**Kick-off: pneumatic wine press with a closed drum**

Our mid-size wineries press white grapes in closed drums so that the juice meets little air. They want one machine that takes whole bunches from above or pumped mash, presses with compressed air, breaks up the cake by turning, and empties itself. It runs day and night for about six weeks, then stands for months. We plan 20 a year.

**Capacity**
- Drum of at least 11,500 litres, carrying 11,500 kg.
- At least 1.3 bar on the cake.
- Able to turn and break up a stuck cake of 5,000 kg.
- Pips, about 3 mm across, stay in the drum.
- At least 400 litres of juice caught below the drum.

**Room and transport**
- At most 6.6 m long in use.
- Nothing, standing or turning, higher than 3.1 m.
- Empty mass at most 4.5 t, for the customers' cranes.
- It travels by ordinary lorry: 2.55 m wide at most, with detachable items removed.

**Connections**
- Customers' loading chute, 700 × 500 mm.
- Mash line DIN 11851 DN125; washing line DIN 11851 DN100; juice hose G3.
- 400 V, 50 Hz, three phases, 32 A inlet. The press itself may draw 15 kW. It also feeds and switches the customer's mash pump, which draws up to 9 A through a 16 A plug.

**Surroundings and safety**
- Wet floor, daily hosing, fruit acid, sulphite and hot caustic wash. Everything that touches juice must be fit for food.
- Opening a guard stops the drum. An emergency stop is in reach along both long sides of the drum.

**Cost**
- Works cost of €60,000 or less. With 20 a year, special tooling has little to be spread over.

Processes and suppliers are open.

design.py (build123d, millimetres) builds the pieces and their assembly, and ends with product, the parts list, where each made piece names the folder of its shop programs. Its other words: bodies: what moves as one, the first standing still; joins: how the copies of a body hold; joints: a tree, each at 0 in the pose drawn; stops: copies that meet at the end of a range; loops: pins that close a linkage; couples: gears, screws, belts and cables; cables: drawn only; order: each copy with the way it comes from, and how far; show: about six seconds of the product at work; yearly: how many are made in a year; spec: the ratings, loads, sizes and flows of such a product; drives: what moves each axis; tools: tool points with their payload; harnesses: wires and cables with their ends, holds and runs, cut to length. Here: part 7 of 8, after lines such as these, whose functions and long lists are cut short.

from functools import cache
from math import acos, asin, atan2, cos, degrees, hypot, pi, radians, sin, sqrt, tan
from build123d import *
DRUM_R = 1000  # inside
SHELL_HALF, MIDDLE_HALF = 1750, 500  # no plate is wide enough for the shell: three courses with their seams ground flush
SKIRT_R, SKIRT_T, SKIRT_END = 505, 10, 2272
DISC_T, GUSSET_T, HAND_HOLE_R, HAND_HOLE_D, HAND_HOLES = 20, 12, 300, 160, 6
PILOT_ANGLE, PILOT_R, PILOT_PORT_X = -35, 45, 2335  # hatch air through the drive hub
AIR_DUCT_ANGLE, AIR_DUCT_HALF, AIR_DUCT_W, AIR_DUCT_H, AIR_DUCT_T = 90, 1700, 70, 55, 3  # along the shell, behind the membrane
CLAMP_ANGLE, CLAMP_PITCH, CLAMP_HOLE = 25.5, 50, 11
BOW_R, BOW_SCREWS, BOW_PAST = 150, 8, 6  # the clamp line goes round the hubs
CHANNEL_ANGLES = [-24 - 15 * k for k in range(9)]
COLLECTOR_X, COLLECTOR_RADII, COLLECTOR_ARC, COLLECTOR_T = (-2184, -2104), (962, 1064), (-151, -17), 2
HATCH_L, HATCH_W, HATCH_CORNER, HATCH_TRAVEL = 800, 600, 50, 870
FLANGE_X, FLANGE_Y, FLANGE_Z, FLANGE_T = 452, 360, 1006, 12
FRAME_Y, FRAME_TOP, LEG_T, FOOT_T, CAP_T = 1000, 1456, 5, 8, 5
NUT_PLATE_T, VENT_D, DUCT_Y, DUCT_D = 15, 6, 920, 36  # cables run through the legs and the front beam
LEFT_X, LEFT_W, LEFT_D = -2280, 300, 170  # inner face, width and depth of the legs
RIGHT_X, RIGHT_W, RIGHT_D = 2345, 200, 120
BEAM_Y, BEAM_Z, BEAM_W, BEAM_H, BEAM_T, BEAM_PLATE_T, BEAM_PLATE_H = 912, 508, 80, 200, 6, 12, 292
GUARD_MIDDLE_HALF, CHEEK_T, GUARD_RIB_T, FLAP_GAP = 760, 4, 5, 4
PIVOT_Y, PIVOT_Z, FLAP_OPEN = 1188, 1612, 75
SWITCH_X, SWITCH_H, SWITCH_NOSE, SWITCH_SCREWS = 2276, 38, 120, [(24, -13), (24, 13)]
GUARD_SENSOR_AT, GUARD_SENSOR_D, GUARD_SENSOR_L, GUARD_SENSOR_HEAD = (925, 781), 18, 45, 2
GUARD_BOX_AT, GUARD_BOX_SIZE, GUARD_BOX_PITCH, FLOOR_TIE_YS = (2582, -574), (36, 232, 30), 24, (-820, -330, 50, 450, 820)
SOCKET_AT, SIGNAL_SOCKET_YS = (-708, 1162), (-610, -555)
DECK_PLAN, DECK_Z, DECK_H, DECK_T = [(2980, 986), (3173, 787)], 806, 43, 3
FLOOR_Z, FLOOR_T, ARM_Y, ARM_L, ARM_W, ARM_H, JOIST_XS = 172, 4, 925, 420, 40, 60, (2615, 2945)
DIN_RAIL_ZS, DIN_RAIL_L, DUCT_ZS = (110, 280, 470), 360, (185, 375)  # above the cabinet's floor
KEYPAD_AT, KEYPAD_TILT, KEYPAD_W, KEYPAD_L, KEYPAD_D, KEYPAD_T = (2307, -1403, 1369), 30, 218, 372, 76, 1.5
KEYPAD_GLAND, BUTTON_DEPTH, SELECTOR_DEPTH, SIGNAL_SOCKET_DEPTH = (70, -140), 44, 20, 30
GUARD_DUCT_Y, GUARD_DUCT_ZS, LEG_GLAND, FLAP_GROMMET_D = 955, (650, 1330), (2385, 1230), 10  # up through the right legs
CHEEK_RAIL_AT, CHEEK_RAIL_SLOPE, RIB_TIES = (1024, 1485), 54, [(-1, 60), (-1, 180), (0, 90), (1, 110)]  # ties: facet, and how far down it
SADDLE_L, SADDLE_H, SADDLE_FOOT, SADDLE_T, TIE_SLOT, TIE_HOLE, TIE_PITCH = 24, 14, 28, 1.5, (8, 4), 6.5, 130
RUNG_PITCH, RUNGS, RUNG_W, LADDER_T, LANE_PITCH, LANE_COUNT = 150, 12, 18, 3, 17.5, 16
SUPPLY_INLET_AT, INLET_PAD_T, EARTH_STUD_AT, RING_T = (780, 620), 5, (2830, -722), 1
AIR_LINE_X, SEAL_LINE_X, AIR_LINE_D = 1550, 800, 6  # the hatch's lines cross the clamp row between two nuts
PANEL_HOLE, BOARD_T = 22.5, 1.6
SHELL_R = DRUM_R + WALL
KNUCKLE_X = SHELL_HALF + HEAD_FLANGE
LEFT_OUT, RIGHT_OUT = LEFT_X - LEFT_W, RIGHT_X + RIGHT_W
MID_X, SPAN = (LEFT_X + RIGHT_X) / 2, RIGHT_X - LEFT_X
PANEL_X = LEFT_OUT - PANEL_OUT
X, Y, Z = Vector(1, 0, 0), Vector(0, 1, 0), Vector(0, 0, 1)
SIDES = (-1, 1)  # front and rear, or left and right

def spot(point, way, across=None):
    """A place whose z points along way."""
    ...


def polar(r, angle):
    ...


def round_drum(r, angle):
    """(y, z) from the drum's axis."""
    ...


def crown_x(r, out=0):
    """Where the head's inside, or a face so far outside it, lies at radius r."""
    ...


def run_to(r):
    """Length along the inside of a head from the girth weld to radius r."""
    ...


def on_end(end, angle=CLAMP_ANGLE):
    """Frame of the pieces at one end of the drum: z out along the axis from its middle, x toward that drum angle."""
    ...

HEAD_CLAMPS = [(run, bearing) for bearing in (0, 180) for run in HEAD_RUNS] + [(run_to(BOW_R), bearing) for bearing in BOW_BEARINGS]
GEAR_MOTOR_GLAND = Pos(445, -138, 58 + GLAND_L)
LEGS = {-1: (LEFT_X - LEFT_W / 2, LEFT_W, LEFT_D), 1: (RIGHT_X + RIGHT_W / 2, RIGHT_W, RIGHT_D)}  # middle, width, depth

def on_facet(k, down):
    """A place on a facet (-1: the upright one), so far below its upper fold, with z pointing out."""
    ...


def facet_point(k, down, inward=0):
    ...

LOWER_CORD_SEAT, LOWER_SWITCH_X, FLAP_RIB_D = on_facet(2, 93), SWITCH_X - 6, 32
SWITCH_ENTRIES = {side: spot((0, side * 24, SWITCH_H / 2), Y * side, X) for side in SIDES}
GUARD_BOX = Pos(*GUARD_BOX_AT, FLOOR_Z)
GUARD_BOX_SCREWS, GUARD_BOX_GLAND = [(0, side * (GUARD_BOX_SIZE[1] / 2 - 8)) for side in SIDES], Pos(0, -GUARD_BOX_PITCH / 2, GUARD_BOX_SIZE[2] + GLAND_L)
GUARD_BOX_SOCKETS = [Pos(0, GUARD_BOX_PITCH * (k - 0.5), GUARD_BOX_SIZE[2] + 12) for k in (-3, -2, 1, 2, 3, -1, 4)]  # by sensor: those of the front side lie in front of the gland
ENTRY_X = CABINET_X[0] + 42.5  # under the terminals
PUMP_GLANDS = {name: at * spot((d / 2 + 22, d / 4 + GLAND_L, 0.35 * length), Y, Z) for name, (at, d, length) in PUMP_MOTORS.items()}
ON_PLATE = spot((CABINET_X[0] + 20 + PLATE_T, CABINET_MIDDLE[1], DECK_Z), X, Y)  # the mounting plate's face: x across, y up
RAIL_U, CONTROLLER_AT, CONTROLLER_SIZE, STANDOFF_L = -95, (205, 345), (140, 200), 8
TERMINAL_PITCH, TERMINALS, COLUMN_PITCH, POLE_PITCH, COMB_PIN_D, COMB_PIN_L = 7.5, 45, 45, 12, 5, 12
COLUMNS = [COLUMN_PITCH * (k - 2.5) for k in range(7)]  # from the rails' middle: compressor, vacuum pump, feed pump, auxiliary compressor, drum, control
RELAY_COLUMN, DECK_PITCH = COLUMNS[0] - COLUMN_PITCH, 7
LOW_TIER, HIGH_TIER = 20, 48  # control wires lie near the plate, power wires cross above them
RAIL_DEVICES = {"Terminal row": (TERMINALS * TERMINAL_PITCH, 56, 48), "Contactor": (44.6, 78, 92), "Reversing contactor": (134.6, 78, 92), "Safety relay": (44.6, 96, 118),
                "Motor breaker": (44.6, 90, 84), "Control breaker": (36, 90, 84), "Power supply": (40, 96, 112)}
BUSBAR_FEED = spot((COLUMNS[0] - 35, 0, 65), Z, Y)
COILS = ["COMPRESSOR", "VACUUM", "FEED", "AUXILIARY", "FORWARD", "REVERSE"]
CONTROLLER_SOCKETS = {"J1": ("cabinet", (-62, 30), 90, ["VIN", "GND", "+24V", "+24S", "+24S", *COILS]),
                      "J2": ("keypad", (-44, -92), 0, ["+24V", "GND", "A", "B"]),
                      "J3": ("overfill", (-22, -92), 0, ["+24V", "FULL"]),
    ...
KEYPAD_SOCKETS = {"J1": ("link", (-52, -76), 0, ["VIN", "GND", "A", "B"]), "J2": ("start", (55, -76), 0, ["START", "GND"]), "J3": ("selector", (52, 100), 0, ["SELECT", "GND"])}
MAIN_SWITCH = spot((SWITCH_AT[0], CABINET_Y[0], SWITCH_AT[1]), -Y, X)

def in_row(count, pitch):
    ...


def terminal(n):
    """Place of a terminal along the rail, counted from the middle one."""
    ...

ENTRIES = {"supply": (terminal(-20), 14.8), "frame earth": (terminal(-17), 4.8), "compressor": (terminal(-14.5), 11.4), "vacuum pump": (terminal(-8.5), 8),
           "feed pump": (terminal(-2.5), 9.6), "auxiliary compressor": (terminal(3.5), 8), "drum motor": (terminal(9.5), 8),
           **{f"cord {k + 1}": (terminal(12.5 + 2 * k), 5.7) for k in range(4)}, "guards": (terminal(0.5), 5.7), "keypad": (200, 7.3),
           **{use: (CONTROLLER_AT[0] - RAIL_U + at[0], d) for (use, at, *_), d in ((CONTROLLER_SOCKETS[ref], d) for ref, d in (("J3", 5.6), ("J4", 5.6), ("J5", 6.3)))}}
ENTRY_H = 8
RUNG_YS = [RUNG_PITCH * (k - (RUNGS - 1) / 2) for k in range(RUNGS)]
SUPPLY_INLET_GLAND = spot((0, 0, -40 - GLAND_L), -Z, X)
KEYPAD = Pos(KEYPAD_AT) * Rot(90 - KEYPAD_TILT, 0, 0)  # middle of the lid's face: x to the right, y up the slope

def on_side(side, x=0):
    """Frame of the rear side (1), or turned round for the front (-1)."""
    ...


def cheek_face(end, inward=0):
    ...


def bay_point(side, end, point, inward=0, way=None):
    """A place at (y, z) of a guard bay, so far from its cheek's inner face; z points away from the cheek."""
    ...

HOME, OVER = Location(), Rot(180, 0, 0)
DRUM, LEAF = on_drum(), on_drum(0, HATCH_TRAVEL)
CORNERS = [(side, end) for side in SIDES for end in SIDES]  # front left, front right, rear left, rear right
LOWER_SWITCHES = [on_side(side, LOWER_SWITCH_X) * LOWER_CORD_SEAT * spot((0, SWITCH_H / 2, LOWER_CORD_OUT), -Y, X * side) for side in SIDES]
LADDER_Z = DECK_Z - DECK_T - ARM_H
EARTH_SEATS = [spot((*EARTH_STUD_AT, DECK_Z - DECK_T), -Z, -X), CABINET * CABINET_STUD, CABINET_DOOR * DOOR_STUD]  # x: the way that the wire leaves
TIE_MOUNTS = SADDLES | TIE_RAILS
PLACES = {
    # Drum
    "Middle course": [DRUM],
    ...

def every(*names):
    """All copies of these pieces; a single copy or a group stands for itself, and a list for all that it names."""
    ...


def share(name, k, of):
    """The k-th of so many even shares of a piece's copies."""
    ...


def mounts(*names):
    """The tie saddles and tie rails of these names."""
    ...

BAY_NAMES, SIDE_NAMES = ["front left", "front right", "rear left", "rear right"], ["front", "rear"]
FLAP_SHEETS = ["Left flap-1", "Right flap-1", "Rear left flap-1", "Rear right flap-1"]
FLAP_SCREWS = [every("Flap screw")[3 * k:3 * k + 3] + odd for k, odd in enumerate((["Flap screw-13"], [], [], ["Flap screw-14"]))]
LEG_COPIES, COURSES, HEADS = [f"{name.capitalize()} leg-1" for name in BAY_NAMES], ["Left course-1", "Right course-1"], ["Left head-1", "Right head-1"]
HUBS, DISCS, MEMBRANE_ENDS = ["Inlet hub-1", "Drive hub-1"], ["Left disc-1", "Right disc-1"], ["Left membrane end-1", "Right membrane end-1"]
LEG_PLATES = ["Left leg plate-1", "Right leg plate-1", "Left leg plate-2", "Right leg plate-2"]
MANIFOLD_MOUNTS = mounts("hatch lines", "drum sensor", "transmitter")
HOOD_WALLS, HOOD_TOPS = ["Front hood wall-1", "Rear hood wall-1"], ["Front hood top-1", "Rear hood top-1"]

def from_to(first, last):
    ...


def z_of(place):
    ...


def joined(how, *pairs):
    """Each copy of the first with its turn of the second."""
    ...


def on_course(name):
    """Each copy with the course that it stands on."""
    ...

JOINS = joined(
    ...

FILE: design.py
    ("Vane rod", "Vane"), (["Middle course", COURSES, "Air duct cap", "Air duct mouth"], "Air duct"), (["Air duct cap", "Air duct mouth"], COURSES),
    (["Air duct mouth", "Drive hub"], "Air pipe"), ("Backing strip", "Middle course"), ("Backing strip", "Left course"), ("Backing strip", "Right course"),
    *on_course("Channel cleat"), ("Channel nose", "Right course"), ("Outlet pipe", "Channel bulkhead"), ("Outlet pipe", "Left head"),
    ("Collector wall", "Collector inner band"), ("Collector wall", "Collector outer band"), ("Collector cap", "Collector outer band"), ("Collector stub", "Collector wall-2"),
    ("Collector stay", "Collector wall-2"), ("Collector stay", "Stay pad"), ("Stay pad", "Left head"),
    (["Middle course", COURSES, "Neck side", "Neck end"], "Hatch doubler"), ("Neck end", "Neck side-1"), ("Neck end", "Neck side-2"),
    ("Neck side", "Middle course"), ("Neck end", "Middle course"), ("Neck side", "Hatch flange"), ("Neck end", "Hatch flange"),
    ("Rail post", "Right course"), ("Rail post", "Hatch flange"), ("Cylinder lug", "Right course"), ("Valve box base", "Right course"),
    ("Valve box post", "Valve box base"), ("Valve block stud", "Valve box base"),
    (["Leaf rib", "Leaf end", "Leaf drive end", "Leaf side bar"], "Leaf plate"), ("Leaf hook", "Leaf side bar"), ("Leaf rib", "Leaf side bar-1"), ("Leaf rib", "Leaf side bar-2"),
    ("Nut plate", LEG_COPIES), (LEG_PLATES, LEG_COPIES), ("Left leg cap", LEG_COPIES[::2]), ("Left foot", LEG_COPIES[::2]), ("Right leg cap", LEG_COPIES[1::2]),
    ("Right foot", LEG_COPIES[1::2]), ("Left leg plate", "Left cross head"), ("Right leg plate", "Right cross head"), ("Bearing pad", ["Left cross head", "Right cross head"]),
    ("Right leg plate", "Low rail"), ("Frame post", "Low rail"), ("Frame post", "Right cross head"), (["Right leg plate-1", "Frame post-1", "Jack block", "Chain guard post"], "Motor plate"),
    ("Right leg plate", "Back wall"), ("Housing arm", LEG_COPIES[1::2]), (share("Joist", 0, 2), "Housing arm-1"), (share("Joist", 0, 2), "Housing arm-3"),
    (share("Joist", 1, 2), "Deck"), ("Door keeper", "Deck"), ("Cover post", "Floor plate"), ("Roof strip", "Right leg cap"), (["Sensor bracket", "Chain guard back"], "Right cross head"),
    ("Pan flap lug", LEG_COPIES[::2]), ("Beam plate", "Beam"), ("Lashing lug", "Beam"), ("Guard bracket", "Beam"), ("Bracket gusset", "Beam"), ("Bracket gusset", "Guard bracket"),
    ("Pan spacer", "Beam"), ("Guard rib", "Middle guard"), ("Guard top rail", "Guard rib"), ("Guard sill", "Guard rib"), ("Guard top rail", "Guard cheek"),
    ("Guard sill", "Guard cheek"), ("Cheek boss", "Guard cheek"), ("Flap rib", FLAP_SHEETS), ("Flap boss", every("Flap rib")[::2]), ("Handle foot", "Flap handle"),
    ("Handle bar", FLAP_SHEETS), ("Cord lug", FLAP_SHEETS[::2]), ("Switch shelf", FLAP_SHEETS[1::2]), (["Pan end", "Pan outlet"], "Pan trough"), ("Panel spacer", "End panel"),
    (["Pan flap handle", "Pan flap target"], "Pan flap"),
    (["Left shroud front", "Left shroud back"], "Left shroud arch"), (["Right shroud back", "Prow wing", "Chin plate"], "Right shroud arch"), ("Prow wing", "Prow ridge"),
    ("Chin plate", "Prow wing"), ("Shroud foot", ["Left shroud arch", "Right shroud arch"]), (HOOD_TOPS, HOOD_WALLS), ("Hinge barrel", HOOD_WALLS), ("Hood target", "Hinge barrel"),
    ("Switch collar", "Front hood wall"), (["Manifold stand", "Valve nipple", "Hose tail", "Relief socket", "Transmitter socket"], "Manifold"), ("Keypad peg", "Keypad holder"),
    ("Left diaphragm", "Left cross head"), ("Right diaphragm", "Right cross head"), ("Inlet spacer", "Inlet bracket"), ("Shroud window", "Left shroud front"),
    ("Flap tube", FLAP_SHEETS), ("Flap rib", "Flap tube"), ("Flap apron", FLAP_SHEETS[::2]), ([share("Flap rib", k, 4) for k in (0, 2)], "Flap apron"),
    ("Hinge cap", "Hinge pin"), ("Supply inlet pad", "Back wall"), (share("Joist", 1, 2), "Cable ladder"),
    *[(mounts(name), on) for name, (on, _) in TIE_MOUNTS.items()], ("Shell line rail", "Right course"), ("Head line rail", "Right head"),
) + joined(
    "press",
    ("Bearing inner ring", HUBS), ("Inner lip seal", "Bearing housing"), ("Outer lip seal", "Bearing cover"), ("Inlet seal", "Inlet socket"), ("Liner pin", "Leaf hook"),
    ("Channel plug", "Collector wall-1"), ("Hatch seal", "Hatch flange"), ("Pivot bush", "Flap rib"), ("Splash nut", "Splash plate"),
    ("Pump socket nut", "End panel"), ("Pan flap nut", "Pan flap"), ("Hinge bush", "Hinge barrel"), ("Standoff", ["Mounting plate", "Keypad fascia"]), ("Lid nut", "Keypad case"),
    ("Grommet", [LEG_COPIES[1::2], "Left leg plate-1", LEG_COPIES[1::2]]), ("Deck grommet", "Deck"), ("Cheek grommet", every("Guard cheek")[1::2]), ("Cheek grommet", LEG_COPIES[1::2]),
    ("Flap grommet", FLAP_SHEETS[1::2]), ("Cable entry", "Cabinet"), ("Earth stud", "Deck"), ("Hood buffer", HOOD_WALLS), (["Motor breaker", "Control breaker"], "Busbar"),
    ("Outlet sleeve", "Outlet pipe"), ("Outlet sleeve", "Collector stub"), ("Pump hose", "Air valve"), ("Pump hose-3", "Vent silencer"), ("Union hose", "Hose tail"),  # hoses are pushed on, then clipped
) + joined(
    "clamp",
    (share("Sleeve clip", 0, 2), "Outlet sleeve"), (share("Sleeve clip", 1, 2), "Outlet sleeve"),
    ("Hose clip", ["Pump hose", "Pump hose", "Union hose", "Union hose"]),
    ("Limit valve", "Hatch cylinder"), ("Terminal row", "DIN rail-1"), (from_to("Contactor", "Safety relay"), "DIN rail-2"), (from_to("Motor breaker", "Power supply"), "DIN rail-3"),
) + joined("snap", ("Duct cover", "Wiring duct"), ("Inlet circlip", "Inlet socket")) \
    + joined("weld", (MEMBRANE_ENDS, "Membrane body"), ("Head hem", MEMBRANE_ENDS), ("Head hem", "Bow hem"), ("Bow hem-1", "Left membrane end"),
             (["Right membrane end", "Bow hem-2"], "Membrane tongue")) \
    + joined("solder", ("Display", "Keypad board")) \
    + joined("glue", ("Rubber buffer", LEG_COPIES[::2]), (["Keypad fascia", "Lid gasket"], "Keypad lid"), (["Keypad foil", "Key mat"], "Keypad fascia"), ("Line clip", "Hatch cylinder"))


# ---- Order of assembly
def place_of(copy):
    name, _, number = copy.rpartition("-")
    return PLACES[name][int(number) - 1]


def put(names, way=None, travel=60):
    return [{"put": every(names), **({"from": [round(v, 6) for v in Vector(way).normalized()], "travel": travel} if way else {})}]


def axial(names, travel=40, sense=1):
    """Copies that come along their own z (sense -1: against it); those that point the same way share a step."""
    ways = {}
    for copy in every(names):
        ways.setdefault(tuple(round(sense * v, 6) for v in z_of(place_of(copy))), []).append(copy)
    return [step for way, copies in ways.items() for step in put(copies, way, travel)]


def opposed(names, way, travel=60):
    """The first half of the copies from the one side, the second from the other."""
    return put(share(names, 0, 2), -way, travel) + put(share(names, 1, 2), way, travel)


def led(names, *moves):
    return [{"put": every(names), "path": [list(move) for move in moves]}]


def fetched(names, travel, *moves):
    """Copies that leave along their own z, and then by these moves."""
    return led(names, z_of(place_of(every(names)[0])) * travel, *moves)


def through_hatch(names, travel):
    """Copies that leave along their own z, then to the drum's middle and up through the hatch."""
    ends = [(place_of(copy) * Pos(0, 0, travel)).position for copy in every(names)]
    return fetched(names, travel, DRUM.position - (ends[0] + ends[-1]) / 2, Z * 2 * SHELL_R)


def laid(names, how):
    return [{"put": [copy], "in_place": how} for copy in every(names)]


def group(name, *steps):
    return [{"group": name, "steps": sum(steps, [])}]


def radial(angle):
    return Vector(0, *round_drum(1, angle))


def drum_end_steps(k):
    out = X * SIDES[k]
    return group(f"drum end {k + 1}", put(HEADS[k]), put(HUBS[k], out, 100), put("Air pipe", radial(AIR_DUCT_ANGLE), 1000) if k else [],
                 put(share("Gusset", k, 2), out, 450), put(f"Skirt-{k + 1}", out, 450), put(DISCS[k], out, 320), axial(f"Lifting pad-{k + 1}"),
                 put("Sensor target", out) + put("Port guard", -out, 450) if k else put("Outlet pipe", out, 350) + put("Channel bulkhead", -out) + axial("Stay pad"))


def clamp_steps():
    steps, slant, strips = [], radial(CLAMP_ANGLE), every("Clamp strip")
    for copy, at in zip(every("Head strip"), map(Plane, PLACES["Head strip"])):
        first, middle = (at.z_dir + at.x_dir) * -40, at.from_local_coords(((DRUM_R + BOW_R) / 2, 0, (SHELL_HALF + crown_x(BOW_R)) / 2))
        steps += led(copy, first, DRUM.position + Z * DRUM_R - slant * 800 - middle - first, slant * 1500)
    for copy, end in zip(every("Clamp bow"), SIDES):
        steps += led(copy, X * (-end * crown_x(BOW_R)), Z * 2 * SHELL_R)
    for k, copy in enumerate(strips):
        steps += through_hatch(copy, -40) + through_hatch(share("Shell clamp screw", k, len(strips)), 30)
    for k, (run, bearing) in enumerate(2 * HEAD_CLAMPS):
        end, nut, pitch = SIDES[k // len(HEAD_CLAMPS)], f"Head cap nut-{k + 1}", 360 / HAND_HOLES
        hand_hole = (on_end(end) * Pos(*polar(HAND_HOLE_R, pitch * round(bearing / pitch)), SKIRT_END - 50)).position
        way_out = [hand_hole - (place_of(nut) * Pos(0, 0, 25)).position] * (run > run_to(SKIRT_R))
        steps += through_hatch(f"Head clamp screw-{k + 1}", 30) + fetched(nut, 25, *way_out, X * (end * 400))
    return steps + axial("Shell cap nut")


def leg_steps(k):
    (side, end), number = CORNERS[k], k // 2 + 1
    name = "Left" if end < 0 else "Right"
    return group(f"leg {k + 1}", put(LEG_COPIES[k]), put(f"Nut plate-{k + 1}", Y * -side, 200), put(LEG_PLATES[k], Y * -side), put(f"{name} foot-{number}", -Z),
                 put(f"{name} leg cap-{number}", Z))


def beam_steps(k):
    return group(f"beam {k + 1}", put(f"Beam-{k + 1}"), opposed(share("Beam plate", k, 2), X), put([share("Lashing lug", k, 2), share("Guard bracket", k, 2)], Z),
                 put(share("Bracket gusset", k, 2), Z, 150), put(share("Pan spacer", k, 2), Y * -SIDES[k]))


def guard_steps(k):
    out = Y * SIDES[k]
    return group(f"guard {k + 1}", put(f"Middle guard-{k + 1}"), opposed(share("Guard rib", k, 2), X), put([share("Guard top rail", k, 2), share("Guard sill", k, 2)], out, 450),
                 opposed(share("Guard cheek", k, 2), X), axial([share("Cheek boss", k, 2), mounts(f"{SIDE_NAMES[k]} cheek")])) \
        + led(f"@guard {k + 1}", out * 40 + Z * 170, out * 600)


def bay_steps(k, names, travel, *moves):
    """Copies of one guard bay; the moves are (outward, up)."""
    return [step for name in names for step in fetched(name if "-" in name else share(name, k, 4), travel, *[Vector(0, CORNERS[k][0] * out, up) for out, up in moves])]


def strut_steps(k):
    side, end = CORNERS[k]
    return led([f"Gas strut-{k + 1}", f"Gas strut rod-{k + 1}"], X * (-end * 8), Y * (-side * 60), Z * 1100) \
        + bay_steps(k, [f"Strut screw-{k + 1}"], 25, (-60, 0), (0, 500)) + bay_steps(k, [f"Strut screw-{k + 5}"], 30, (130, 500), (0, 600))


def flap_steps(k):
    out, handles = Y * CORNERS[k][0], share("Flap handle", k, 4)
    steps = [step for handle, n in zip(handles, (2 * k, 2 * k + 1)) for step in group(handle, put(handle), axial(share("Handle foot", n, 8), 20, -1))]
    steps += group(f"flap {k + 1}", put(FLAP_SHEETS[k]), put(share("Flap rib", k, 4), -out, 350), axial(f"Flap boss-{k + 1}"),
                   put(f"{'Switch shelf' if k % 2 else 'Cord lug'}-{k // 2 + 1}", out, 100), axial(f"Handle bar-{k + 1}", 20), put(f"Flap tube-{k + 1}", -out),
                   [] if k % 2 else put(f"Flap apron-{k // 2 + 1}", -out, 120), axial(share("Pivot bush", k, 4), 20, -1),
                   put(f"Flap stiffener-{k + 1}", -out), axial(FLAP_SCREWS[k], 20), *[put(f"@{handle}", z_of(place_of(handle))) for handle in handles],
                   axial(share("Handle screw", k, 4), 20))
    return steps + put(f"@flap {k + 1}", out, 400)


def hood_steps(k):
    return group(f"hood {k + 1}", put(HOOD_WALLS[k]), [] if k else axial("Switch collar"), put(HOOD_TOPS[k], Z, 100), put(f"Hinge barrel-{k + 1}", -X), put(f"Hood target-{k + 1}", -X),
                 axial(share("Hinge bush", k, 2), 30, -1), axial(f"Hood buffer-{k + 1}", 30, -1), axial(f"Cam lock-{k + 1}"), axial(f"Ring nut-{k + 1}"),
                 axial(f"Lock tongue-{k + 1}", 40, -1)) + put(f"@hood {k + 1}", Y * SIDES[k], 1100) \
        + group(f"hinge pin {k + 1}", put(f"Hinge pin-{k + 1}"), axial(f"Hinge cap-{k + 1}")) + put(f"@hinge pin {k + 1}", Z, 700)


ORDER = sum([
    # The drum's weldment
    drum_end_steps(0), drum_end_steps(1),
    group("collector", put("Collector outer band"), opposed("Collector wall", X), put("Collector inner band", -radial(CHANNEL_ANGLES[4]), 800),
          put("Collector cap-1", radial(COLLECTOR_ARC[0] - 90)), put("Collector cap-2", radial(COLLECTOR_ARC[1] + 90)), put(["Collector stub", "Collector stay"], X)),
    group("leaf", put("Leaf plate"), put("Leaf rib", Z), opposed("Leaf side bar", Y), put("Leaf hook", -Z), put("Leaf end", X), put("Leaf drive end", -X),
          opposed("Slide liner", -Y), put("Liner pin", -Z), put("Leaf cover", Z, 120), axial(["Leaf roof screw", "Leaf side screw"], 20)),
    group("drum", put("Middle course"), opposed(COURSES, X), put("Hatch doubler", -Z), put("Neck side", Z, 120), put("Neck end", Z, 120), put("Rail post", Z), put("Hatch flange", Z),
          axial(["Backing strip", "Cleaning port", "Valve box base"]), axial(["Cylinder lug", "Valve box post"], 100), axial("Valve block stud", 100, -1),
          axial(["Channel cleat", "Channel nose", "Vane"], 100, -1), axial("Vane rod", 100, -1),
          *[fetched(share(name, k, len(CHANNEL_ANGLES)), travel, X * 2 * KNUCKLE_X) for k in range(len(CHANNEL_ANGLES)) for name, travel in (("Drain channel", -80), ("Channel screw", 55))],
          put("@drum end 1", -X, 200), put("@drum end 2", X, 200), axial([mounts("disc", "rail post"), "Shell line rail"]), put("Head line rail", X + radial(PILOT_ANGLE)),
          axial("Air duct"), axial(["Air duct cap", "Air duct mouth"], 80),
          # Through the hatch
          laid(from_to("Membrane body", "Bow hem"), "threaded"), clamp_steps(),
          # Outside
          put("Outlet sleeve", -X), put(share("Sleeve clip", 1, 2), -X), laid(share("Sleeve clip", 0, 2), "opened"), put("@collector", -X, 650), axial("Channel plug"),
          axial(["Cleaning gasket", "Lifting eye", "Hatch seal"]), axial(["Cleaning cap", "Lifting eye bolt"]),
          axial("Hatch valve block", 100), axial("Valve block nut", 100), axial("Hub fitting"), put(["Hatch cylinder", "Hatch piston rod"], radial(CLAMP_ANGLE), 150),
          axial("Cylinder bolt", 70), axial("Cylinder nut", 25), led("@leaf", X * -(HATCH_TRAVEL + 2 * FLANGE_X + 10), Z * 200), axial("Rod nut"),
          opposed("Hatch stop", X), axial("Hatch stop screw"),
          put(["Line clip", "Limit valve"], radial(CLAMP_ANGLE + 90), 20), axial("Throttle fitting"), axial("Valve box cover", 100), axial("Valve box screw"), put("Chain wheel", X, 320), axial("Chain wheel bolt", 60)),
    # Frame
    *[leg_steps(k) for k in range(4)], beam_steps(0), beam_steps(1),
    group("left frame", put("Left cross head"), put("Left diaphragm", Y, FRAME_Y), put("@leg 1", -Y), put("@leg 3", Y), put("Bearing pad-1", Z), axial(mounts("left end")), put("Pan flap lug", -X)),
    group("right frame", put("Right cross head"), put("Right diaphragm", Y, FRAME_Y), put("Frame post", -Z), put("Low rail", -Z), put("Motor plate", -Y), put("Jack block", X, 200),
          put(["Chain guard post", "Chain guard back"], -X),
          put("@leg 2", -Y), put("@leg 4", Y), put(["Bearing pad-2", "Sensor bracket", mounts("cross head")], Z), put("Back wall", X), put("Supply inlet pad", -X),
          put(["Housing arm", "Roof strip"], X), put(share("Joist", 0, 2), -Z, 200)),
    put("@left frame"), put("@beam 1", X), put("@beam 2", X), put("@right frame", X, 200), *[bay_steps(k, ["Beam bolt"], 150, (400, 0)) for k in range(4)],
    # Bearings and drum
    *[group(f"housing {k}", put(f"Bearing housing-{k}"), axial(f"Inner lip seal-{k}", 30, -1), axial(f"Grease nipple-{k}")) for k in (1, 2)],
    *[group(f"cover {k}", put(f"Bearing cover-{k}"), axial(f"Outer lip seal-{k}")) for k in (1, 2)],
    group("drum on bearings", put("@drum"), put("@housing 1", -X, 220), put("@housing 2", X, 220), put("Locating ring-1", X, 200),
          axial(["Bearing inner ring", "Bearing outer ring"], 200), axial(["Lock nut", "Locating ring-2"], 150), put("@cover 1", -X, 150), put("@cover 2", X, 150),
          axial("Bearing cover bolt", 90)),
    put("@drum on bearings", Z, 1000), axial("Housing bolt", 70),
    # Drive
    put(["Gear motor", "Gear motor shaft"], X, 750), axial("Gearbox bolt", 60), put("Chain pinion", -X, 90), axial("Pinion washer", 20), axial("Pinion bolt", 60),
    axial("Jack nut"), fetched("Jack bolt", 80, X * 400), laid("Chain", "wound"), led("Chain guard", X * -104, Z * -100), axial("Chain guard bolt", 25),
    led("Sensor nut-1", X * -10, Z * 900), put("Drum sensor", X, 250), axial("Sensor nut-2"),
    # Inlet and pan
    group("inlet bracket", put("Inlet bracket"), put("Inlet spacer", X)),
    group("inlet", put("Inlet socket"), put("Inlet seal", X), put("Inlet circlip", X), put("@inlet bracket", -X, 130), axial(every("Inlet bolt")[:4]),
          axial("Inlet gasket"), axial("Inlet cap")),
    put("@inlet", -X, 120), axial("Inlet tie bolt", 100), axial(every("Inlet bolt")[4:]),
    group("splash plate", put("Splash plate"), axial("Splash nut")),
    group("pan", put("Pan trough"), opposed("Pan end", X), led("Pan outlet-1", Y * -20, Z * 400), axial("Pan outlet-2"), axial("Pan plug-2", 20), put("@splash plate", X), axial("Splash screw")),
    put("@pan", -X, 1450), axial("Pan bolt"), axial("Pan plug-1", 20),
    group("end panel", put("End panel"), put(["Panel spacer", "Pump socket nut"], X), axial(["Pump socket", "Signal socket"]), axial("Pump socket screw", 110),
          axial(["Ring nut-3", "Ring nut-4"])),
    put("@end panel", -X), axial("Panel screw", 60), put("Rubber buffer", -X),
    # Fixed guards
    guard_steps(0), guard_steps(1), *[bay_steps(k, ["Guard rib bolt"], 80, (400, 0)) for k in range(4)],
    *[bay_steps(k, [f"Guard sensor-{k + 1}"], 55, (500, 0)) for k in range(4)], axial(every("Guard sensor")[4:], 60),
    # Air plant
    put(["Union rotor", "Union housing"], X), axial("Union screw", 200), led("Torque arm", Z * -150, Y * 200, X * 200), axial("Torque arm bolt"),
    group("floor", put("Floor plate"), put(["Cover post", "Guard box"], Z), axial(["Rubber mount", "Guard box screw"])),
    led("@floor", Z * 10, X * 700), axial(share("Deck bolt", 0, 2), 25),
    led("Auxiliary compressor", Z * 5, Y * -700), led("Vacuum pump", Z * 5, X * 700), led("Compressor", Z * 560, X * 800), axial("Pump bolt", 20),
    axial(["Compressor relief valve", "Vacuum relief valve"], 25),
    group("manifold", put("Manifold"), opposed("Manifold stand", Y), put("Valve nipple", -Z), put(["Hose tail", "Relief socket", "Transmitter socket"], Z),
          axial(MANIFOLD_MOUNTS), put(["Air valve", "Valve ball"], -Z), put(["Relief valve", "Pressure transmitter", "Pressure gauge"], Z)),
    # Cabinet and deck
    group("switchgear", put("Mounting plate"), put(share("Standoff", 0, 2), -X), put(["DIN rail", "Wiring duct", "Controller board"], X), put(["Rail screw", share("Board screw", 0, 2)], X, 80),
          put(from_to("Terminal row", "Power supply"), -Y, 500), put("Busbar", Z)),
    group("cabinet", put("Cabinet"), axial(["Cable entry", "Sensor gland"]), put("@switchgear", X, 300), axial("Mounting plate bolt", 300),
          put(["Main switch", "Main switch knob"], -Y, 100), axial("Main switch screw"), axial("Duct cover", 200)),
    group("deck", put("Deck"), put(share("Joist", 1, 2), -Z), put("Cable ladder", -Z), put(["Door keeper", "Earth stud"], Z),
          put("Valve terminal", Z), axial("Valve terminal bolt"), put("@manifold", Z), axial(["Stand bolt", "Deck grommet"]), put("@cabinet", Z), axial("Cabinet bolt"),
          axial("Earth nut-1", 20)),
    put("@deck", X, 700), axial(share("Deck bolt", 1, 2)), laid(["Pump hose", "Union hose"], "threaded"), led("Vent silencer", Z * -42, X * -50, Y * 600),
    laid("Hose clip", "opened"),
    fetched("Supply inlet", 80, Z * -300, X * -400, Y * 600), axial("Supply inlet screw"),
    # Flaps and cords
    group("pan flap", put("Pan flap"), axial("Pan flap handle"), put("Pan flap target", X), axial("Pan flap nut")), put("@pan flap", -X), axial("Pan flap screw"),
    *[bay_steps(k, ["Cheek bolt"], 22, (500, 0)) + flap_steps(k) + bay_steps(k, share("Pivot screw", k, 4), 30, (-70, 0), (0, 400)) for k in range(4)],
    put("Cord post", -X), put(["Front switch post", "Rear switch post"], X, 120), axial("Cord post bolt", 25),
    *[bay_steps(k, share("Pivot nut", k, 4), 20, (-70, 0), (0, 400)) + strut_steps(k) for k in range(4)],
    axial("Flap grommet", 20), axial(["Cord switch", "Cord switch head"], 20), axial("Cord switch screw"),
    *[fetched(copy, 25, Y * (SIDES[k % 2] * 300)) for k, copy in enumerate(every("Cord tensioner"))], axial("Tensioner nut", 20),
    # Keypad
    group("keypad holder", put("Keypad holder"), axial("Keypad peg")), put("@keypad holder", X), axial("Holder bolt"),
    group("keypad board", put("Keypad board"), axial("Display")),
    group("keypad lid", put("Keypad fascia"), axial(share("Standoff", 1, 2), 20, -1), axial("Keypad foil"), axial(["Keypad lid", "Key mat"], 40, -1), axial("Lid gasket", 40, -1),
          axial(["Stop button", "Start button", "Keypad lock"], 60), axial(every("Ring nut")[4:], 60), put("@keypad board", -z_of(KEYPAD)), axial(share("Board screw", 1, 2))),
    group("keypad", put("Keypad case"), axial(["Lid nut", "Keypad gland-2"], 20), axial("Gland nut")), put("@keypad", z_of(KEYPAD)),
    axial(["Grommet", "Cheek grommet"], 20), axial("Keypad gland-1", 20), put("@keypad lid", z_of(KEYPAD), 80), axial("Lid screw"),
    # Covers
    axial("Earth nut-2", 20), group("door", put("Cabinet door"), axial("Earth nut-3")), led("@door", Z * 65, X * 400),
    put("Lower cover", X, 750), axial("Lower cover screw"), hood_steps(0), hood_steps(1),
    group("left shroud", put("Left shroud arch"), put("Left shroud front", -X), put("Shroud window", -X), put("Left shroud back", X), put(share("Shroud foot", 0, 2), -Z)),
    group("right shroud", put("Right shroud arch"), put("Right shroud back", -X), put("Prow wing", X + Z, 300), put("Prow ridge", X, 450), put("Chin plate", X - Z, 100),
          put(share("Shroud foot", 1, 2), -Z)),
    put("@left shroud", Z, 1300), put("@right shroud", Z, 1300), axial("Shroud screw"),
], [])


# ---- Wiring and air lines. A stop is an end or a hold: its entry, where the free length starts, and the way that it points.
LEAD_OUT = {"ferrule": 5, "screw": 2, "ring": 11, "M12": 40}
PLUG_H, ANGLED_PLUG = 19.2, (32, 8)  # a board's header with its plug; where the cable leaves an angled M12 plug, up and aside
PHASES, EARTH, FOUR_CORES = ("brown", "black", "grey"), "green-yellow", ("brown", "blue", "black", "white")
# By column in the cabinet: section and current
CIRCUITS = {"compressor": (4, 14.5), "vacuum pump": (1.5, 4.7), "feed pump": (2.5, 10), "auxiliary compressor": (1.5, 1.5), "drum motor": (1.5, 6.4)}
SUPPLY_AMPS, COIL_AMPS, SIGNAL_AMPS = 25, 0.1, 0.03
LANES = {name: sum(JOIST_XS) / 2 + LANE_PITCH * (k - (LANE_COUNT - 1) / 2) for name, k in {  # x on the ladder
    "signals": 0, "keypad": 1, "front cords": 2, "feed pump": 3, "valves": 8, "air": 9, "rear cords": 11, "vacuum pump": 12, "compressor": 13, "supply": 15}.items()}
# The deck is wired on the bench, with its cabinet and valves. What lies beyond it is connected on the press.
ON_BENCH, ON_PRESS = "Cabinet bolt", "Keypad gland-1"
ON_DECK = every("Terminal row", "Cable entry", "Cable ladder", "Earth stud", "Valve terminal", "Air valve", "Pressure transmitter", "Sensor gland", "Deck grommet", MANIFOLD_MOUNTS)
PAIR_D, TRIO_D = 10, 12.5  # two or three thin cables or hoses, or four sensor leads, tied together


def wire_end(on, by, place, **more):
    """The wires leave along the place's z, and stand in a row along its x."""
    at = Plane(place)
    entry = {"on": every(on)[0], "by": by, "at": list(at.origin), "out": list(at.z_dir), "row": list(at.x_dir), **more}
    return entry, at.origin + at.z_dir * LEAD_OUT.get(by.split()[0], 0), at.z_dir


def unit_end(on, by, place):
    """An end at a place in the copy's own frame. A lead goes into the unit's own gland, and is screwed to its terminals once it is laid."""
    return wire_end(on, by, place_of(every(on)[0]) * place, **{"fitted_in_place": True} if by == "lead" else {})


def angled(end, way):
    """The same end with an angled plug, which the cable leaves that way."""
    entry, _, out = end
    return entry | {"exit": list(way)}, Vector(entry["at"]) + out * ANGLED_PLUG[0] + way * ANGLED_PLUG[1], way

def poles(on, face, u, tier, pitch):
    """Screw terminals in the upper (1) or lower face of a device on the rails."""
    copy = every(on)[0]
    height = RAIL_DEVICES[copy.rpartition("-")[0]][1]
    return wire_end(copy, "ferrule", place_of(copy) * spot((u, face * height / 2, tier), Y * face, X), pitch=pitch)


def terminals(face, u):
    return poles("Terminal row", face, u, LOW_TIER, TERMINAL_PITCH)


def decks(face, u, count):
    """Two neighbouring terminals with several decks, for so many wires."""
    entry, *way = terminals(face, u)
    places = [Vector(entry["at"]) + (out, across, 0) for out in in_row(count // 2, DECK_PITCH) for across in in_row(2, TERMINAL_PITCH)]
    return entry | {"pins": {str(k + 1): list(at) for k, at in enumerate(places)}}, *way


def stop_pairs(k):
    """Nets into and out of the k-th device of the stop chain, in both channels."""
    return [f"SAFE_{channel}{k + step}" for channel in "AB" for step in (0, 1)]


def ring(on, seat):
    at = Plane(seat)
    return wire_end(on, "ring M6", spot(at.origin, at.x_dir, at.z_dir))


def plug(board, ref):
    sockets, face = (KEYPAD_SOCKETS, OVER) if board == "Keypad board" else (CONTROLLER_SOCKETS, Pos(0, 0, BOARD_T))
    top = PLACES[board][0] * Pos(*sockets[ref][1]) * face * Pos(0, 0, PLUG_H)
    return {"board": f"{board}-1", "ref": ref, "keyed": "coding pins", "fitted_in_place": True}, top.position, z_of(top)


def hold(at, along, **how):
    return {**how, "at": list(Vector(at)), "along": list(along)}, Vector(at), along


def gland(copy, sense, grip=12, across=0):
    at = place_of(copy) * Pos(across, 0, grip)
    return hold(at.position, z_of(at) * sense, by=copy)


def tied(name, d, k=0):
    """The k-th tie on a saddle or rail."""
    at = Plane(TIE_MOUNTS[name][1] * Pos(k * TIE_PITCH, 0, SADDLE_H + d / 2))
    return hold(at.origin, at.x_dir, tie=mounts(name)[0])


def rungs(lane, d, *numbers):
    """Ties on these rungs, counted from the front; d < 0 hangs under them."""
    way = -Y if LANES[lane] < ENTRY_X else Y
    return {f"rung {k}": hold((LANES[lane], RUNG_YS[k], LADDER_Z + d / 2 - LADDER_T * (d < 0)), way, tie="Cable ladder-1") for k in numbers}


def point_in(place, *at):
    return (place * Pos(*at)).position


def in_cabinet(u, v, w):
    return point_in(ON_PLATE, RAIL_U + u, v, w)


def floor_entry(name):
    return hold(in_cabinet(ENTRIES[name][0], ENTRY_H / 2, LOW_TIER), -Z, by="Cable entry-1")


def to_lane(name, lane, beside_it=0):
    """Corners from the cable entry down to the ladder and across to a lane."""
    u, d = ENTRIES[name]
    foot = in_cabinet(u, LADDER_Z + d / 2 - DECK_Z, LOW_TIER)
    return [foot, Vector(LANES[lane] + beside_it, foot.Y - 60 * (LANES[lane] < ENTRY_X), foot.Z)]


def eased(corners, radius):
    """Length of the way through these corners when they are rounded, and points on it."""
    legs, points = [b - a for a, b in zip(corners, corners[1:])], []
    length = sum(leg.length for leg in legs)
    for k, (corner, before, after) in enumerate(zip(corners[1:], legs, legs[1:])):
        half, back, on = radians(before.get_angle(after)) / 2, -before.normalized(), after.normalized()
        if half < 0.1:
            points.append(corner)
            continue
        setback = min(radius * tan(half), before.length * (0.5 if k else 0.9), after.length * (0.5 if k < len(legs) - 2 else 0.9)) - 0.5
        r = setback / tan(half)
        points += [corner + back * setback, corner + (back + on).normalized() * (r / cos(half) - r), corner + on * setback]
        length += 2 * (r * half - setback)
    return [round(length), *[[round(v, 1) for v in p] for p in points]]


def harness(name, after, stops, runs, radius, wires=(), cables=(), **style):
    """A run lists stops and corners. A number after a stop goes straight on from it so far; one before a stop comes straight to it."""
    def is_end(stop):
        return "along" not in stop or stop.get("by") == "strip"

    def via(run):
        marks, out = [k for k, item in enumerate(run) if isinstance(item, str)], [run[0]]
        for i, j in zip(marks, marks[1:]):
            (_, start, leaves), (last, finish, points) = stops[run[i]], stops[run[j]]
            corners = [item if isinstance(item, Vector) else start + leaves * item if k == 0 else finish + points * (-item if "along" in last else item)
                       for k, item in enumerate(run[i + 1:j])]
            out += [*eased([start, *corners, finish], radius), run[j]]
        return out
    for stop, *_ in stops.values():
        copy = stop.get("on") or stop.get("tie") or stop.get("by")
        if after == ON_BENCH and copy not in (*ON_DECK, "Stop button-1", "strip", None):
            stop["after"] = ON_PRESS
    return {"name": name, "after": every(after)[-1], "ends": {key: stop for key, (stop, *_) in stops.items() if is_end(stop)},
            "holds": {key: stop for key, (stop, *_) in stops.items() if not is_end(stop)},
            "runs": [run | {"via": via(run["via"])} if isinstance(run, dict) else {"via": via(run), **style} for run in runs],
            "wires": list(wires), "cables": list(cables)}


def wires(first, second, size, amps, nets):
    """Pin for pin."""
    return [[net, f"{first}.{k + 1}", f"{second}.{k + 1}", size, amps] for k, net in enumerate(nets)]


def cable(kind, first, second, amps, cores, pins=None):
    """cores: the colour of each net, from pin 1 at the first end; pins: those at the second, if they differ."""
    return {"kind": kind, "from": first, "to": second, "cores": [[net, str(k + 1), str(pins[k] if pins else k + 1), colour, amps * (net not in ("N", "PE"))]
                                                                 for k, (net, colour) in enumerate(cores.items())]}


def hose(first, second):
    return {"kind": "PU hose 6x4 grey", "colour": "grey", "d": AIR_LINE_D, "from": first, "to": second}


def phases(name, letters="123"):
    return [f"{name}{letter}" for letter in letters]


def cabinet_wiring():
    """Main switch, busbar, breakers, contactors, terminals; control breaker, power supply, safety relay, controller, coils."""
    (lower, upper), low, high, out = DUCT_ZS, LOW_TIER, HIGH_TIER, []
    switches = [(f"Contactor-{k + 1}", 0) for k in range(4)] + [("Reversing contactor", across) for across in in_row(3, COLUMN_PITCH)]
    switch = {face: MAIN_SWITCH * spot((0, face * 23, -34), Y * face, -Z) for face in SIDES}
    u, _, w = point_in(ON_PLATE.inverse() * switch[1], 0, 0) - X * RAIL_U

    def panel(name, stops, runs, leads, radius=14, after="Busbar"):
        out.append(harness(name, after, stops, runs, radius, leads, dressed=True))
    panel("Main switch feed", {"terminals": terminals(1, terminal(-21)), "switch": wire_end("Main switch", "ferrule", switch[-1], pitch=14)},
          [["terminals", in_cabinet(terminal(-21), lower, low), in_cabinet(u, lower, low), in_cabinet(u, lower + 80, w), "switch"]],
          wires("terminals", "switch", "6 mm2 black", SUPPLY_AMPS, phases("L")), 20, "Main switch screw")
    panel("Busbar feed", {"switch": wire_end("Main switch", "ferrule", switch[1], pitch=14), "busbar": wire_end("Busbar", "ferrule", PLACES["Busbar"][0] * BUSBAR_FEED, pitch=11)},
          [["switch", 39, 39, "busbar"]], wires("switch", "busbar", "6 mm2 black", SUPPLY_AMPS, phases("BUS")), 20, "Main switch screw")
    for k, (name, (section, amps)) in enumerate(CIRCUITS.items()):
        (contactor, across), size = switches[k], f"{section} mm2 black"
        panel(f"Breaker of {name}", {"breaker": poles(f"Motor breaker-{k + 1}", -1, 0, high, POLE_PITCH), "contactor": poles(contactor, 1, across, high, POLE_PITCH)},
              [["breaker", "contactor"]], wires("breaker", "contactor", size, amps, phases(f"M{k + 1}L")))
        panel(f"Contactor of {name}", {"contactor": poles(contactor, -1, across, high, POLE_PITCH), "terminals": terminals(1, COLUMNS[k])},
              [["contactor", 48, 22, "terminals"]], wires("contactor", "terminals", size, amps, phases(f"M{k + 1}", "UVW")))
    last, beyond = COLUMNS[-1], DIN_RAIL_L / 2 + 8
    panel("Control supply", {"supply": poles("Power supply", -1, 0, high, 7.5), "breaker": poles("Control breaker", -1, 0, high, 18), "earth": terminals(1, terminal(22)),
                             "fork": hold(in_cabinet(last, upper + 14, high), -Z)},
          [["supply", "fork"], ["fork", 14, in_cabinet(COLUMNS[5], upper, high), "breaker"],
           ["fork", 14, in_cabinet(beyond, upper, high), in_cabinet(beyond, lower + 40, low), in_cabinet(beyond, lower - 22, low), 11, "earth"]],
          wires("supply", "breaker", "1.5 mm2 black", 0.5, phases("CONTROL", "12")) + [["PE", "supply.3", "earth.1", f"1.5 mm2 {EARTH}", 0]], 11)
    blue = "0.75 mm2 blue"
    panel("Control wiring", {"board": plug("Controller board", "J1"), "supply": poles("Power supply", -1, 0, low, 5), "relay": poles("Safety relay", 1, 0, low, 5),
                             **{f"coil {k}": poles(copy, 1, across, low, POLE_PITCH) for k, (copy, across) in enumerate(switches)},
                             **{f"fork {k}": hold(in_cabinet(column + 16, upper, low), -Y) for k, column in enumerate(COLUMNS)}},
          [["board", 36, in_cabinet(beyond + 12, upper, high + 14), 26, "fork 6"], ["fork 6", 16, "supply"], ["fork 0", COLUMN_PITCH + 16, "relay"],
           *[[f"fork {k + 1}", f"fork {k}"] for k in range(6)], *[[f"fork {k}", 16, f"coil {k}"] for k in range(7)]],
          [["VIN", "supply.1", "board.1", blue, 1.2], ["GND", "supply.4", "board.2", blue, 1.2], ["VIN", "supply.2", "relay.1", blue, 0.3], ["GND", "supply.5", "relay.2", blue, 0.3],
           ["+24V", "board.3", "relay.3", blue, 1], ["+24S", "relay.4", "board.4", blue, 1],  # first safe contact: all coils that the controller switches
           ["VIN", "supply.3", "relay.5", blue, COIL_AMPS], ["LINE", "relay.6", "coil 6.1", blue, COIL_AMPS], ["GND", "coil 6.2", "supply.6", blue, COIL_AMPS],  # second: the line contactor
           *[["+24S", f"coil {k + 1}.1" if k < 5 else "board.5", f"coil {k}.1", blue, COIL_AMPS * (k + 1)] for k in range(6)],
           *[[net, f"board.{k + 6}", f"coil {k}.2", blue, COIL_AMPS] for k, net in enumerate(COILS)]], 16)
    taps, level = {"guards": ENTRIES["guards"][0], "first": terminal(12), "last": terminal(20.5)}, lower + 10
    panel("Safety loop", {"relay": poles("Safety relay", -1, 0, high, 5), "guards": decks(1, taps["guards"], 4), "first": terminals(1, taps["first"]), "last": decks(1, taps["last"], 4),
                          "mirror": poles("Reversing contactor", -1, COLUMN_PITCH, low, POLE_PITCH),
                          **{f"fork {name}": hold(in_cabinet(at - 16, level, low), Y) for name, at in taps.items()}},
          [["relay", in_cabinet(RELAY_COLUMN, level, high), in_cabinet(RELAY_COLUMN + 35, level, low), "fork guards"], ["fork guards", "fork first"], ["fork first", "fork last"],
           *[[f"fork {name}", 16, name] for name in taps], ["fork last", 20, "mirror"]],
          [[net, start, finish, blue, COIL_AMPS] for net, start, finish in (
              ("VIN", "relay.1", "guards.1"), ("GND", "relay.2", "guards.2"), ("SAFE_A0", "guards.3", "first.1"), ("SAFE_B0", "guards.4", "first.2"),
              ("SAFE_A5", "last.1", "relay.3"), ("SAFE_B5", "last.2", "relay.4"),
              ("RESET0", "relay.5", "mirror.1"), ("RESET1", "mirror.2", "last.3"), ("RESET2", "last.4", "relay.6"))])
    return out


def to_left_end(lane, side):
    """From the ladder through the front beam and up the left leg; side parts the two ways."""
    y, z, x, bed = -DUCT_Y, BEAM_Z + 7 * side, LEGS[-1][0] + 7 * side, BEAM_Z - BEAM_H / 2 + BEAM_T + 6
    return [42, Vector(LANES[lane], y, z), Vector(RIGHT_X - 80, y, z), *[Vector(MID_X + k * (SPAN / 2 - 320), y + 12 * side, bed) for k in (1, -1)],
            Vector(LEFT_X + 80, y, z), Vector(x, y, z), Vector(x, y, SOCKET_AT[1])]


def power_cables():
    def field_cable(name, far, corners, numbers=()):
        u, d = ENTRIES[name]
        ties = rungs(name, d, *numbers) if numbers else {}
        if name in CIRCUITS:
            (section, amps), cores = CIRCUITS[name], dict(zip(phases(f"M{list(CIRCUITS).index(name) + 1}", "UVW"), PHASES))
        else:
            (section, amps), cores = (6, SUPPLY_AMPS), dict(zip(phases("L"), PHASES)) | {"N": "blue"}
        run = ["terminals", "entry", *(to_lane(name, name) if ties else []), *ties, *corners, "unit"]
        return harness(f"Cable of {name}", ON_BENCH, {"terminals": terminals(-1, u), "entry": floor_entry(name), **ties, "unit": far}, [run], 5 * d,
                       cables=[cable(f"{len(cores) + 1}x{section} cable", "terminals", "unit", amps, cores | {"PE": EARTH})])

    def pump(name):
        return unit_end(name, "lead", PUMP_GLANDS[name])
    _, down, _ = floor_entry("auxiliary compressor")
    _, box, _ = pump("Auxiliary compressor")
    return [field_cable("supply", unit_end("Supply inlet", "lead", SUPPLY_INLET_GLAND), [95, Vector(LANES["supply"], *SUPPLY_INLET_AT)], (1, 3, 5, 7, 9, 10)),
            field_cable("compressor", pump("Compressor"), [65, 60], (2, 4, 6, 8, 9)),
            field_cable("vacuum pump", pump("Vacuum pump"), [75, 100], (2, 3)),
            field_cable("feed pump", unit_end("Pump socket", "lead", OVER), [*to_left_end("feed pump", -1), LEGS[-1][0] - 7 - PANEL_X], (0,)),
            field_cable("auxiliary compressor", pump("Auxiliary compressor"), [Vector(down.X, down.Y, box.Z + 60), Vector(box.X + 43, down.Y, box.Z + 20), 43]),
            field_cable("drum motor", unit_end("Gear motor", "lead", GEAR_MOTOR_GLAND), [50, 55]),
            harness("Frame earth", ON_BENCH, {"terminal": terminals(-1, ENTRIES["frame earth"][0]), "entry": floor_entry("frame earth"), "stud": ring("Earth stud", EARTH_SEATS[0])},
                    [["terminal", "entry", 40, point_in(EARTH_SEATS[0], 65, 0, 33), 15, "stud"]], 20, wires("terminal", "stud", f"6 mm2 {EARTH}", 0, ["PE"])),
            harness("Door earth", ON_PRESS, {"wall": ring("Cabinet", EARTH_SEATS[1]), "door": ring("Cabinet door", EARTH_SEATS[2])},
                    [["wall", *[point_in(seat, 130, 0, 12) for seat in EARTH_SEATS[1:]], "door"]], 45, wires("wall", "door", f"4 mm2 flex {EARTH}", 0, ["PE"]))]


def cord_cables(k):
    """The two cord switches of one side: up the leg, along the cheek, and in a loop past the pivot on to the flap."""
    side, lane, names = SIDES[k], f"{SIDE_NAMES[k]} cords", {"upper": f"cord {2 * k + 1}", "lower": f"cord {2 * k + 2}"}
    ladder, y, d = rungs(lane, PAIR_D, *((3, 5, 7, 9, 11) if k else (1, 0))), side * (GUARD_DUCT_Y + 6), ENTRIES["cord 1"][1]
    rib = {f"rib {n}": hold(bay_point(side, 1, facet_point(*tie, FLAP_RIB_D - d / 2), FLAP_GAP + GUARD_RIB_T + d / 2).position, Plane(on_side(side) * on_facet(*tie)).y_dir,
                            tie=share("Flap rib", 2 * k + 1, 4)[0]) for n, tie in enumerate(RIB_TIES)}
    stops = {**{f"{key} terminals": decks(-1, ENTRIES[name][0], 4) for key, name in names.items()}, **{f"{key} entry": floor_entry(name) for key, name in names.items()}, **ladder,
             **{f"cheek {n}": tied(f"{SIDE_NAMES[k]} cheek", PAIR_D, n) for n in range(2)}, **rib, "grommet": gland(f"Flap grommet-{k + 1}", 1, -1),
             "leg": gland(f"Cheek grommet-{k + 1}", 1, -CHEEK_T), "upper": unit_end(f"Cord switch-{k + 1}", "lead", SWITCH_ENTRIES[side]),
             "lower": wire_end(f"Cord switch-{k + 3}", "screw", LOWER_SWITCHES[k] * SWITCH_ENTRIES[-side], pitch=2.5)}

    def near_pivot(inward, y, z):
        return bay_point(side, 1, (PIVOT_Y + y, PIVOT_Z + z), inward).position
    runs = [[f"{key} terminals", f"{key} entry", *to_lane(name, lane, 3 - 6 * n), next(iter(ladder))] for n, (key, name) in enumerate(names.items())]
    runs += [[*ladder, 55, *[Vector(x, y, GUARD_DUCT_ZS[0]) for x in (LANES[lane] - 40, LEGS[1][0] - 15)], 85, "leg", 48, 60, "cheek 0", "cheek 1"],
             ["cheek 1", 60, near_pivot(cheek_face(1) - SWITCH_X, -52, 57), 27, "upper"],
             ["cheek 1", 30, near_pivot(65, -45, 0), near_pivot(65, -15, -55), 35, *rib, 16, point_in(on_side(side, LOWER_SWITCH_X) * LOWER_CORD_SEAT, 0, -55, -34), 33, "grommet", "lower"]]
    return harness(f"Cables of {lane}", ON_BENCH, stops, runs, 32,
                   cables=[cable("4x0.5 cable", f"{key} terminals", key, SIGNAL_AMPS, dict(zip(stop_pairs(2 * k + n), FOUR_CORES))) for n, key in enumerate(names)])


def guard_cables():
    """The sensors' leads run down the legs, through the beams and along the floor to the series box; one cable goes on to the cabinet."""
    def cores(k):
        return dict(zip(("VIN", "GND", *([f"GUARD{k}A", f"GUARD{k}B"] if k else stop_pairs(0)[::2])), FOUR_CORES))

    def leads(side, sensors):
        y, bed = side * (DUCT_Y - 10), BEAM_Z - BEAM_H / 2 + BEAM_T + 4
        ties = {f"floor {at}": hold((GUARD_BOX_AT[0], at, FLOOR_Z + TRIO_D / 2), Y * -side, tie="Floor plate-1")
                for at in FLOOR_TIE_YS[::-side] if side * (at - GUARD_BOX_AT[1]) > 0}
        first, *_, last = 2 * list(ties)
        out = [Vector(RIGHT_OUT + 45, y, BEAM_Z), Vector(RIGHT_OUT + 30, y, FLOOR_Z + 10), 35, first]
        beam = [Vector(LEFT_X + 80, y, BEAM_Z), *[Vector(MID_X + k * (SPAN / 2 - 320), y - side * 15, bed) for k in SIDES], Vector(RIGHT_X - 80, y, BEAM_Z), *out]
        high = Vector(LEGS[1][0], side * GUARD_DUCT_Y, GUARD_DUCT_ZS[0] - 10)
        ways = [[60, Vector(LEFT_X - 100, y, BEAM_Z), *beam],  # left flap
                *2 * [[45, high, high + X * (RIGHT_W / 2 + 35), Vector(RIGHT_OUT + 22, high.Y, FLOOR_Z + 10), 35, first]],  # right flap, and hood door
                [70, Vector(LEGS[-1][0], y, BEAM_Z), *beam]]  # pan flap
        stops, runs = dict(ties), [list(ties)] * (first != last)
        for k, way in zip(sensors, ways):
            stops[f"sensor {k}"] = unit_end(f"Guard sensor-{k}", "lead", OVER * Pos(0, 0, GUARD_SENSOR_L))
            stops[f"box {k}"] = wire_end("Guard box", "M12 4", GUARD_BOX * GUARD_BOX_SOCKETS[k - 1], keyed="any socket takes any sensor")
            runs += [[f"sensor {k}", *way], [last, 35, stops[last][1] + (0, -side * 75, 125), 48, f"box {k}"]]
        return harness(f"Leads of {SIDE_NAMES[side > 0]} guard sensors", "Deck bolt-4", stops, runs, 30,
                       cables=[cable("4x0.34 cable", f"sensor {k}", f"box {k}", SIGNAL_AMPS, cores(k), (1, 3, 4, 2)) for k in sensors])
    stops = {"terminals": decks(-1, ENTRIES["guards"][0], 4), "entry": floor_entry("guards"), "box": unit_end("Guard box", "lead", GUARD_BOX_GLAND)}
    return [leads(-1, (1, 2, 6)), leads(1, (3, 4, 7, 5)),
            harness("Cable of guard box", ON_BENCH, stops, [["terminals", "entry", 320, 170, "box"]], 40, cables=[cable("4x0.5 cable", "terminals", "box", COIL_AMPS, cores(0))])]


def keypad_cables():
    ladder, (u, d), lane = rungs("keypad", ENTRIES["keypad"][1], 2, 1, 0), ENTRIES["keypad"], LANES["keypad"]
    link = dict(zip(CONTROLLER_SOCKETS["J2"][3], ("brown", "white", "green", "yellow")))
    stop, reset = dict(zip(stop_pairs(4), ("grey", "pink", "blue", "red"))), {"RESET1": "black", "RESET2": "violet"}
    y, z = 7 - GUARD_DUCT_Y, GUARD_DUCT_ZS[0]

    def button(name, depth, up=0, pitch=10):
        return wire_end(name, "ferrule", PLACES[name][0] * Pos(0, up, -depth) * OVER, pitch=pitch)

    def inside(x, y, depth):
        return point_in(KEYPAD, x, y, -depth)

    def tails(strip, plus, **counts):
        ends = [f"{end}.{k + 1}" for end, count in counts.items() for k in range(count)]
        return [[net if k else plus, f"{strip}.{k + 1}", ends[k], f"0.25 mm2 {colour}", COIL_AMPS] for k, (net, colour) in enumerate((link | stop | reset).items())]
    stops = {"controller": plug("Controller board", "J2"), "terminals": decks(-1, terminal(20.5), 6), "near": hold(in_cabinet(u, 30, LOW_TIER), -Z, by="strip"),
             "entry": floor_entry("keypad"), **ladder, "leg": gland("Keypad gland-1", 1), "case": gland("Keypad gland-2", -1),
             "far": hold(inside(*KEYPAD_GLAND, KEYPAD_D - 14), z_of(KEYPAD), by="strip", body="keypad"), "keys": plug("Keypad board", "J1"),
             "stop": button("Stop button", BUTTON_DEPTH, pitch=5), "reset": button("Start button", BUTTON_DEPTH, -5)}
    runs = [{"via": ["controller", 25, in_cabinet(u + 30, 180, HIGH_TIER), 60, "near"], "cover": "spiral"}, ["terminals", 25, 22, "near"],
            ["near", "entry", *to_lane("keypad", "keypad"), *ladder, 55, Vector(lane - 45, y, z), Vector(LEGS[1][0] + 25, y, z), 80, "leg", 70, 130, "case", "far"],
            {"via": ["far", 18, inside(70, -95, 48), inside(-30, -95, 48), 21, "keys"], "cover": "spiral"}, ["far", 18, inside(20, -150, 44), inside(-20, -140, 64), 17, "stop"],
            ["far", 18, inside(52, -130, 44), inside(44, -124, 64), 17, "reset"]]
    return [harness("Keypad cable", ON_BENCH, stops, runs, 7 * d, tails("near", "+24V", controller=4, terminals=6) + tails("far", "+24V>VIN", keys=4, stop=4, reset=2),
                    [cable("10x0.25 screened cable", "near", "far", COIL_AMPS, link | stop | reset)]),
            *[harness(f"{name} wires", "Board screw", {"board": plug("Keypad board", ref), "contact": button(name, depth, 5)}, [["board", depth - 6, 18, "contact"]], 12,
                      wires("board", "contact", "0.5 mm2 blue", SIGNAL_AMPS, KEYPAD_SOCKETS[ref][3]))
              for name, ref, depth in (("Start button", "J2", BUTTON_DEPTH), ("Keypad lock", "J3", SELECTOR_DEPTH))]]
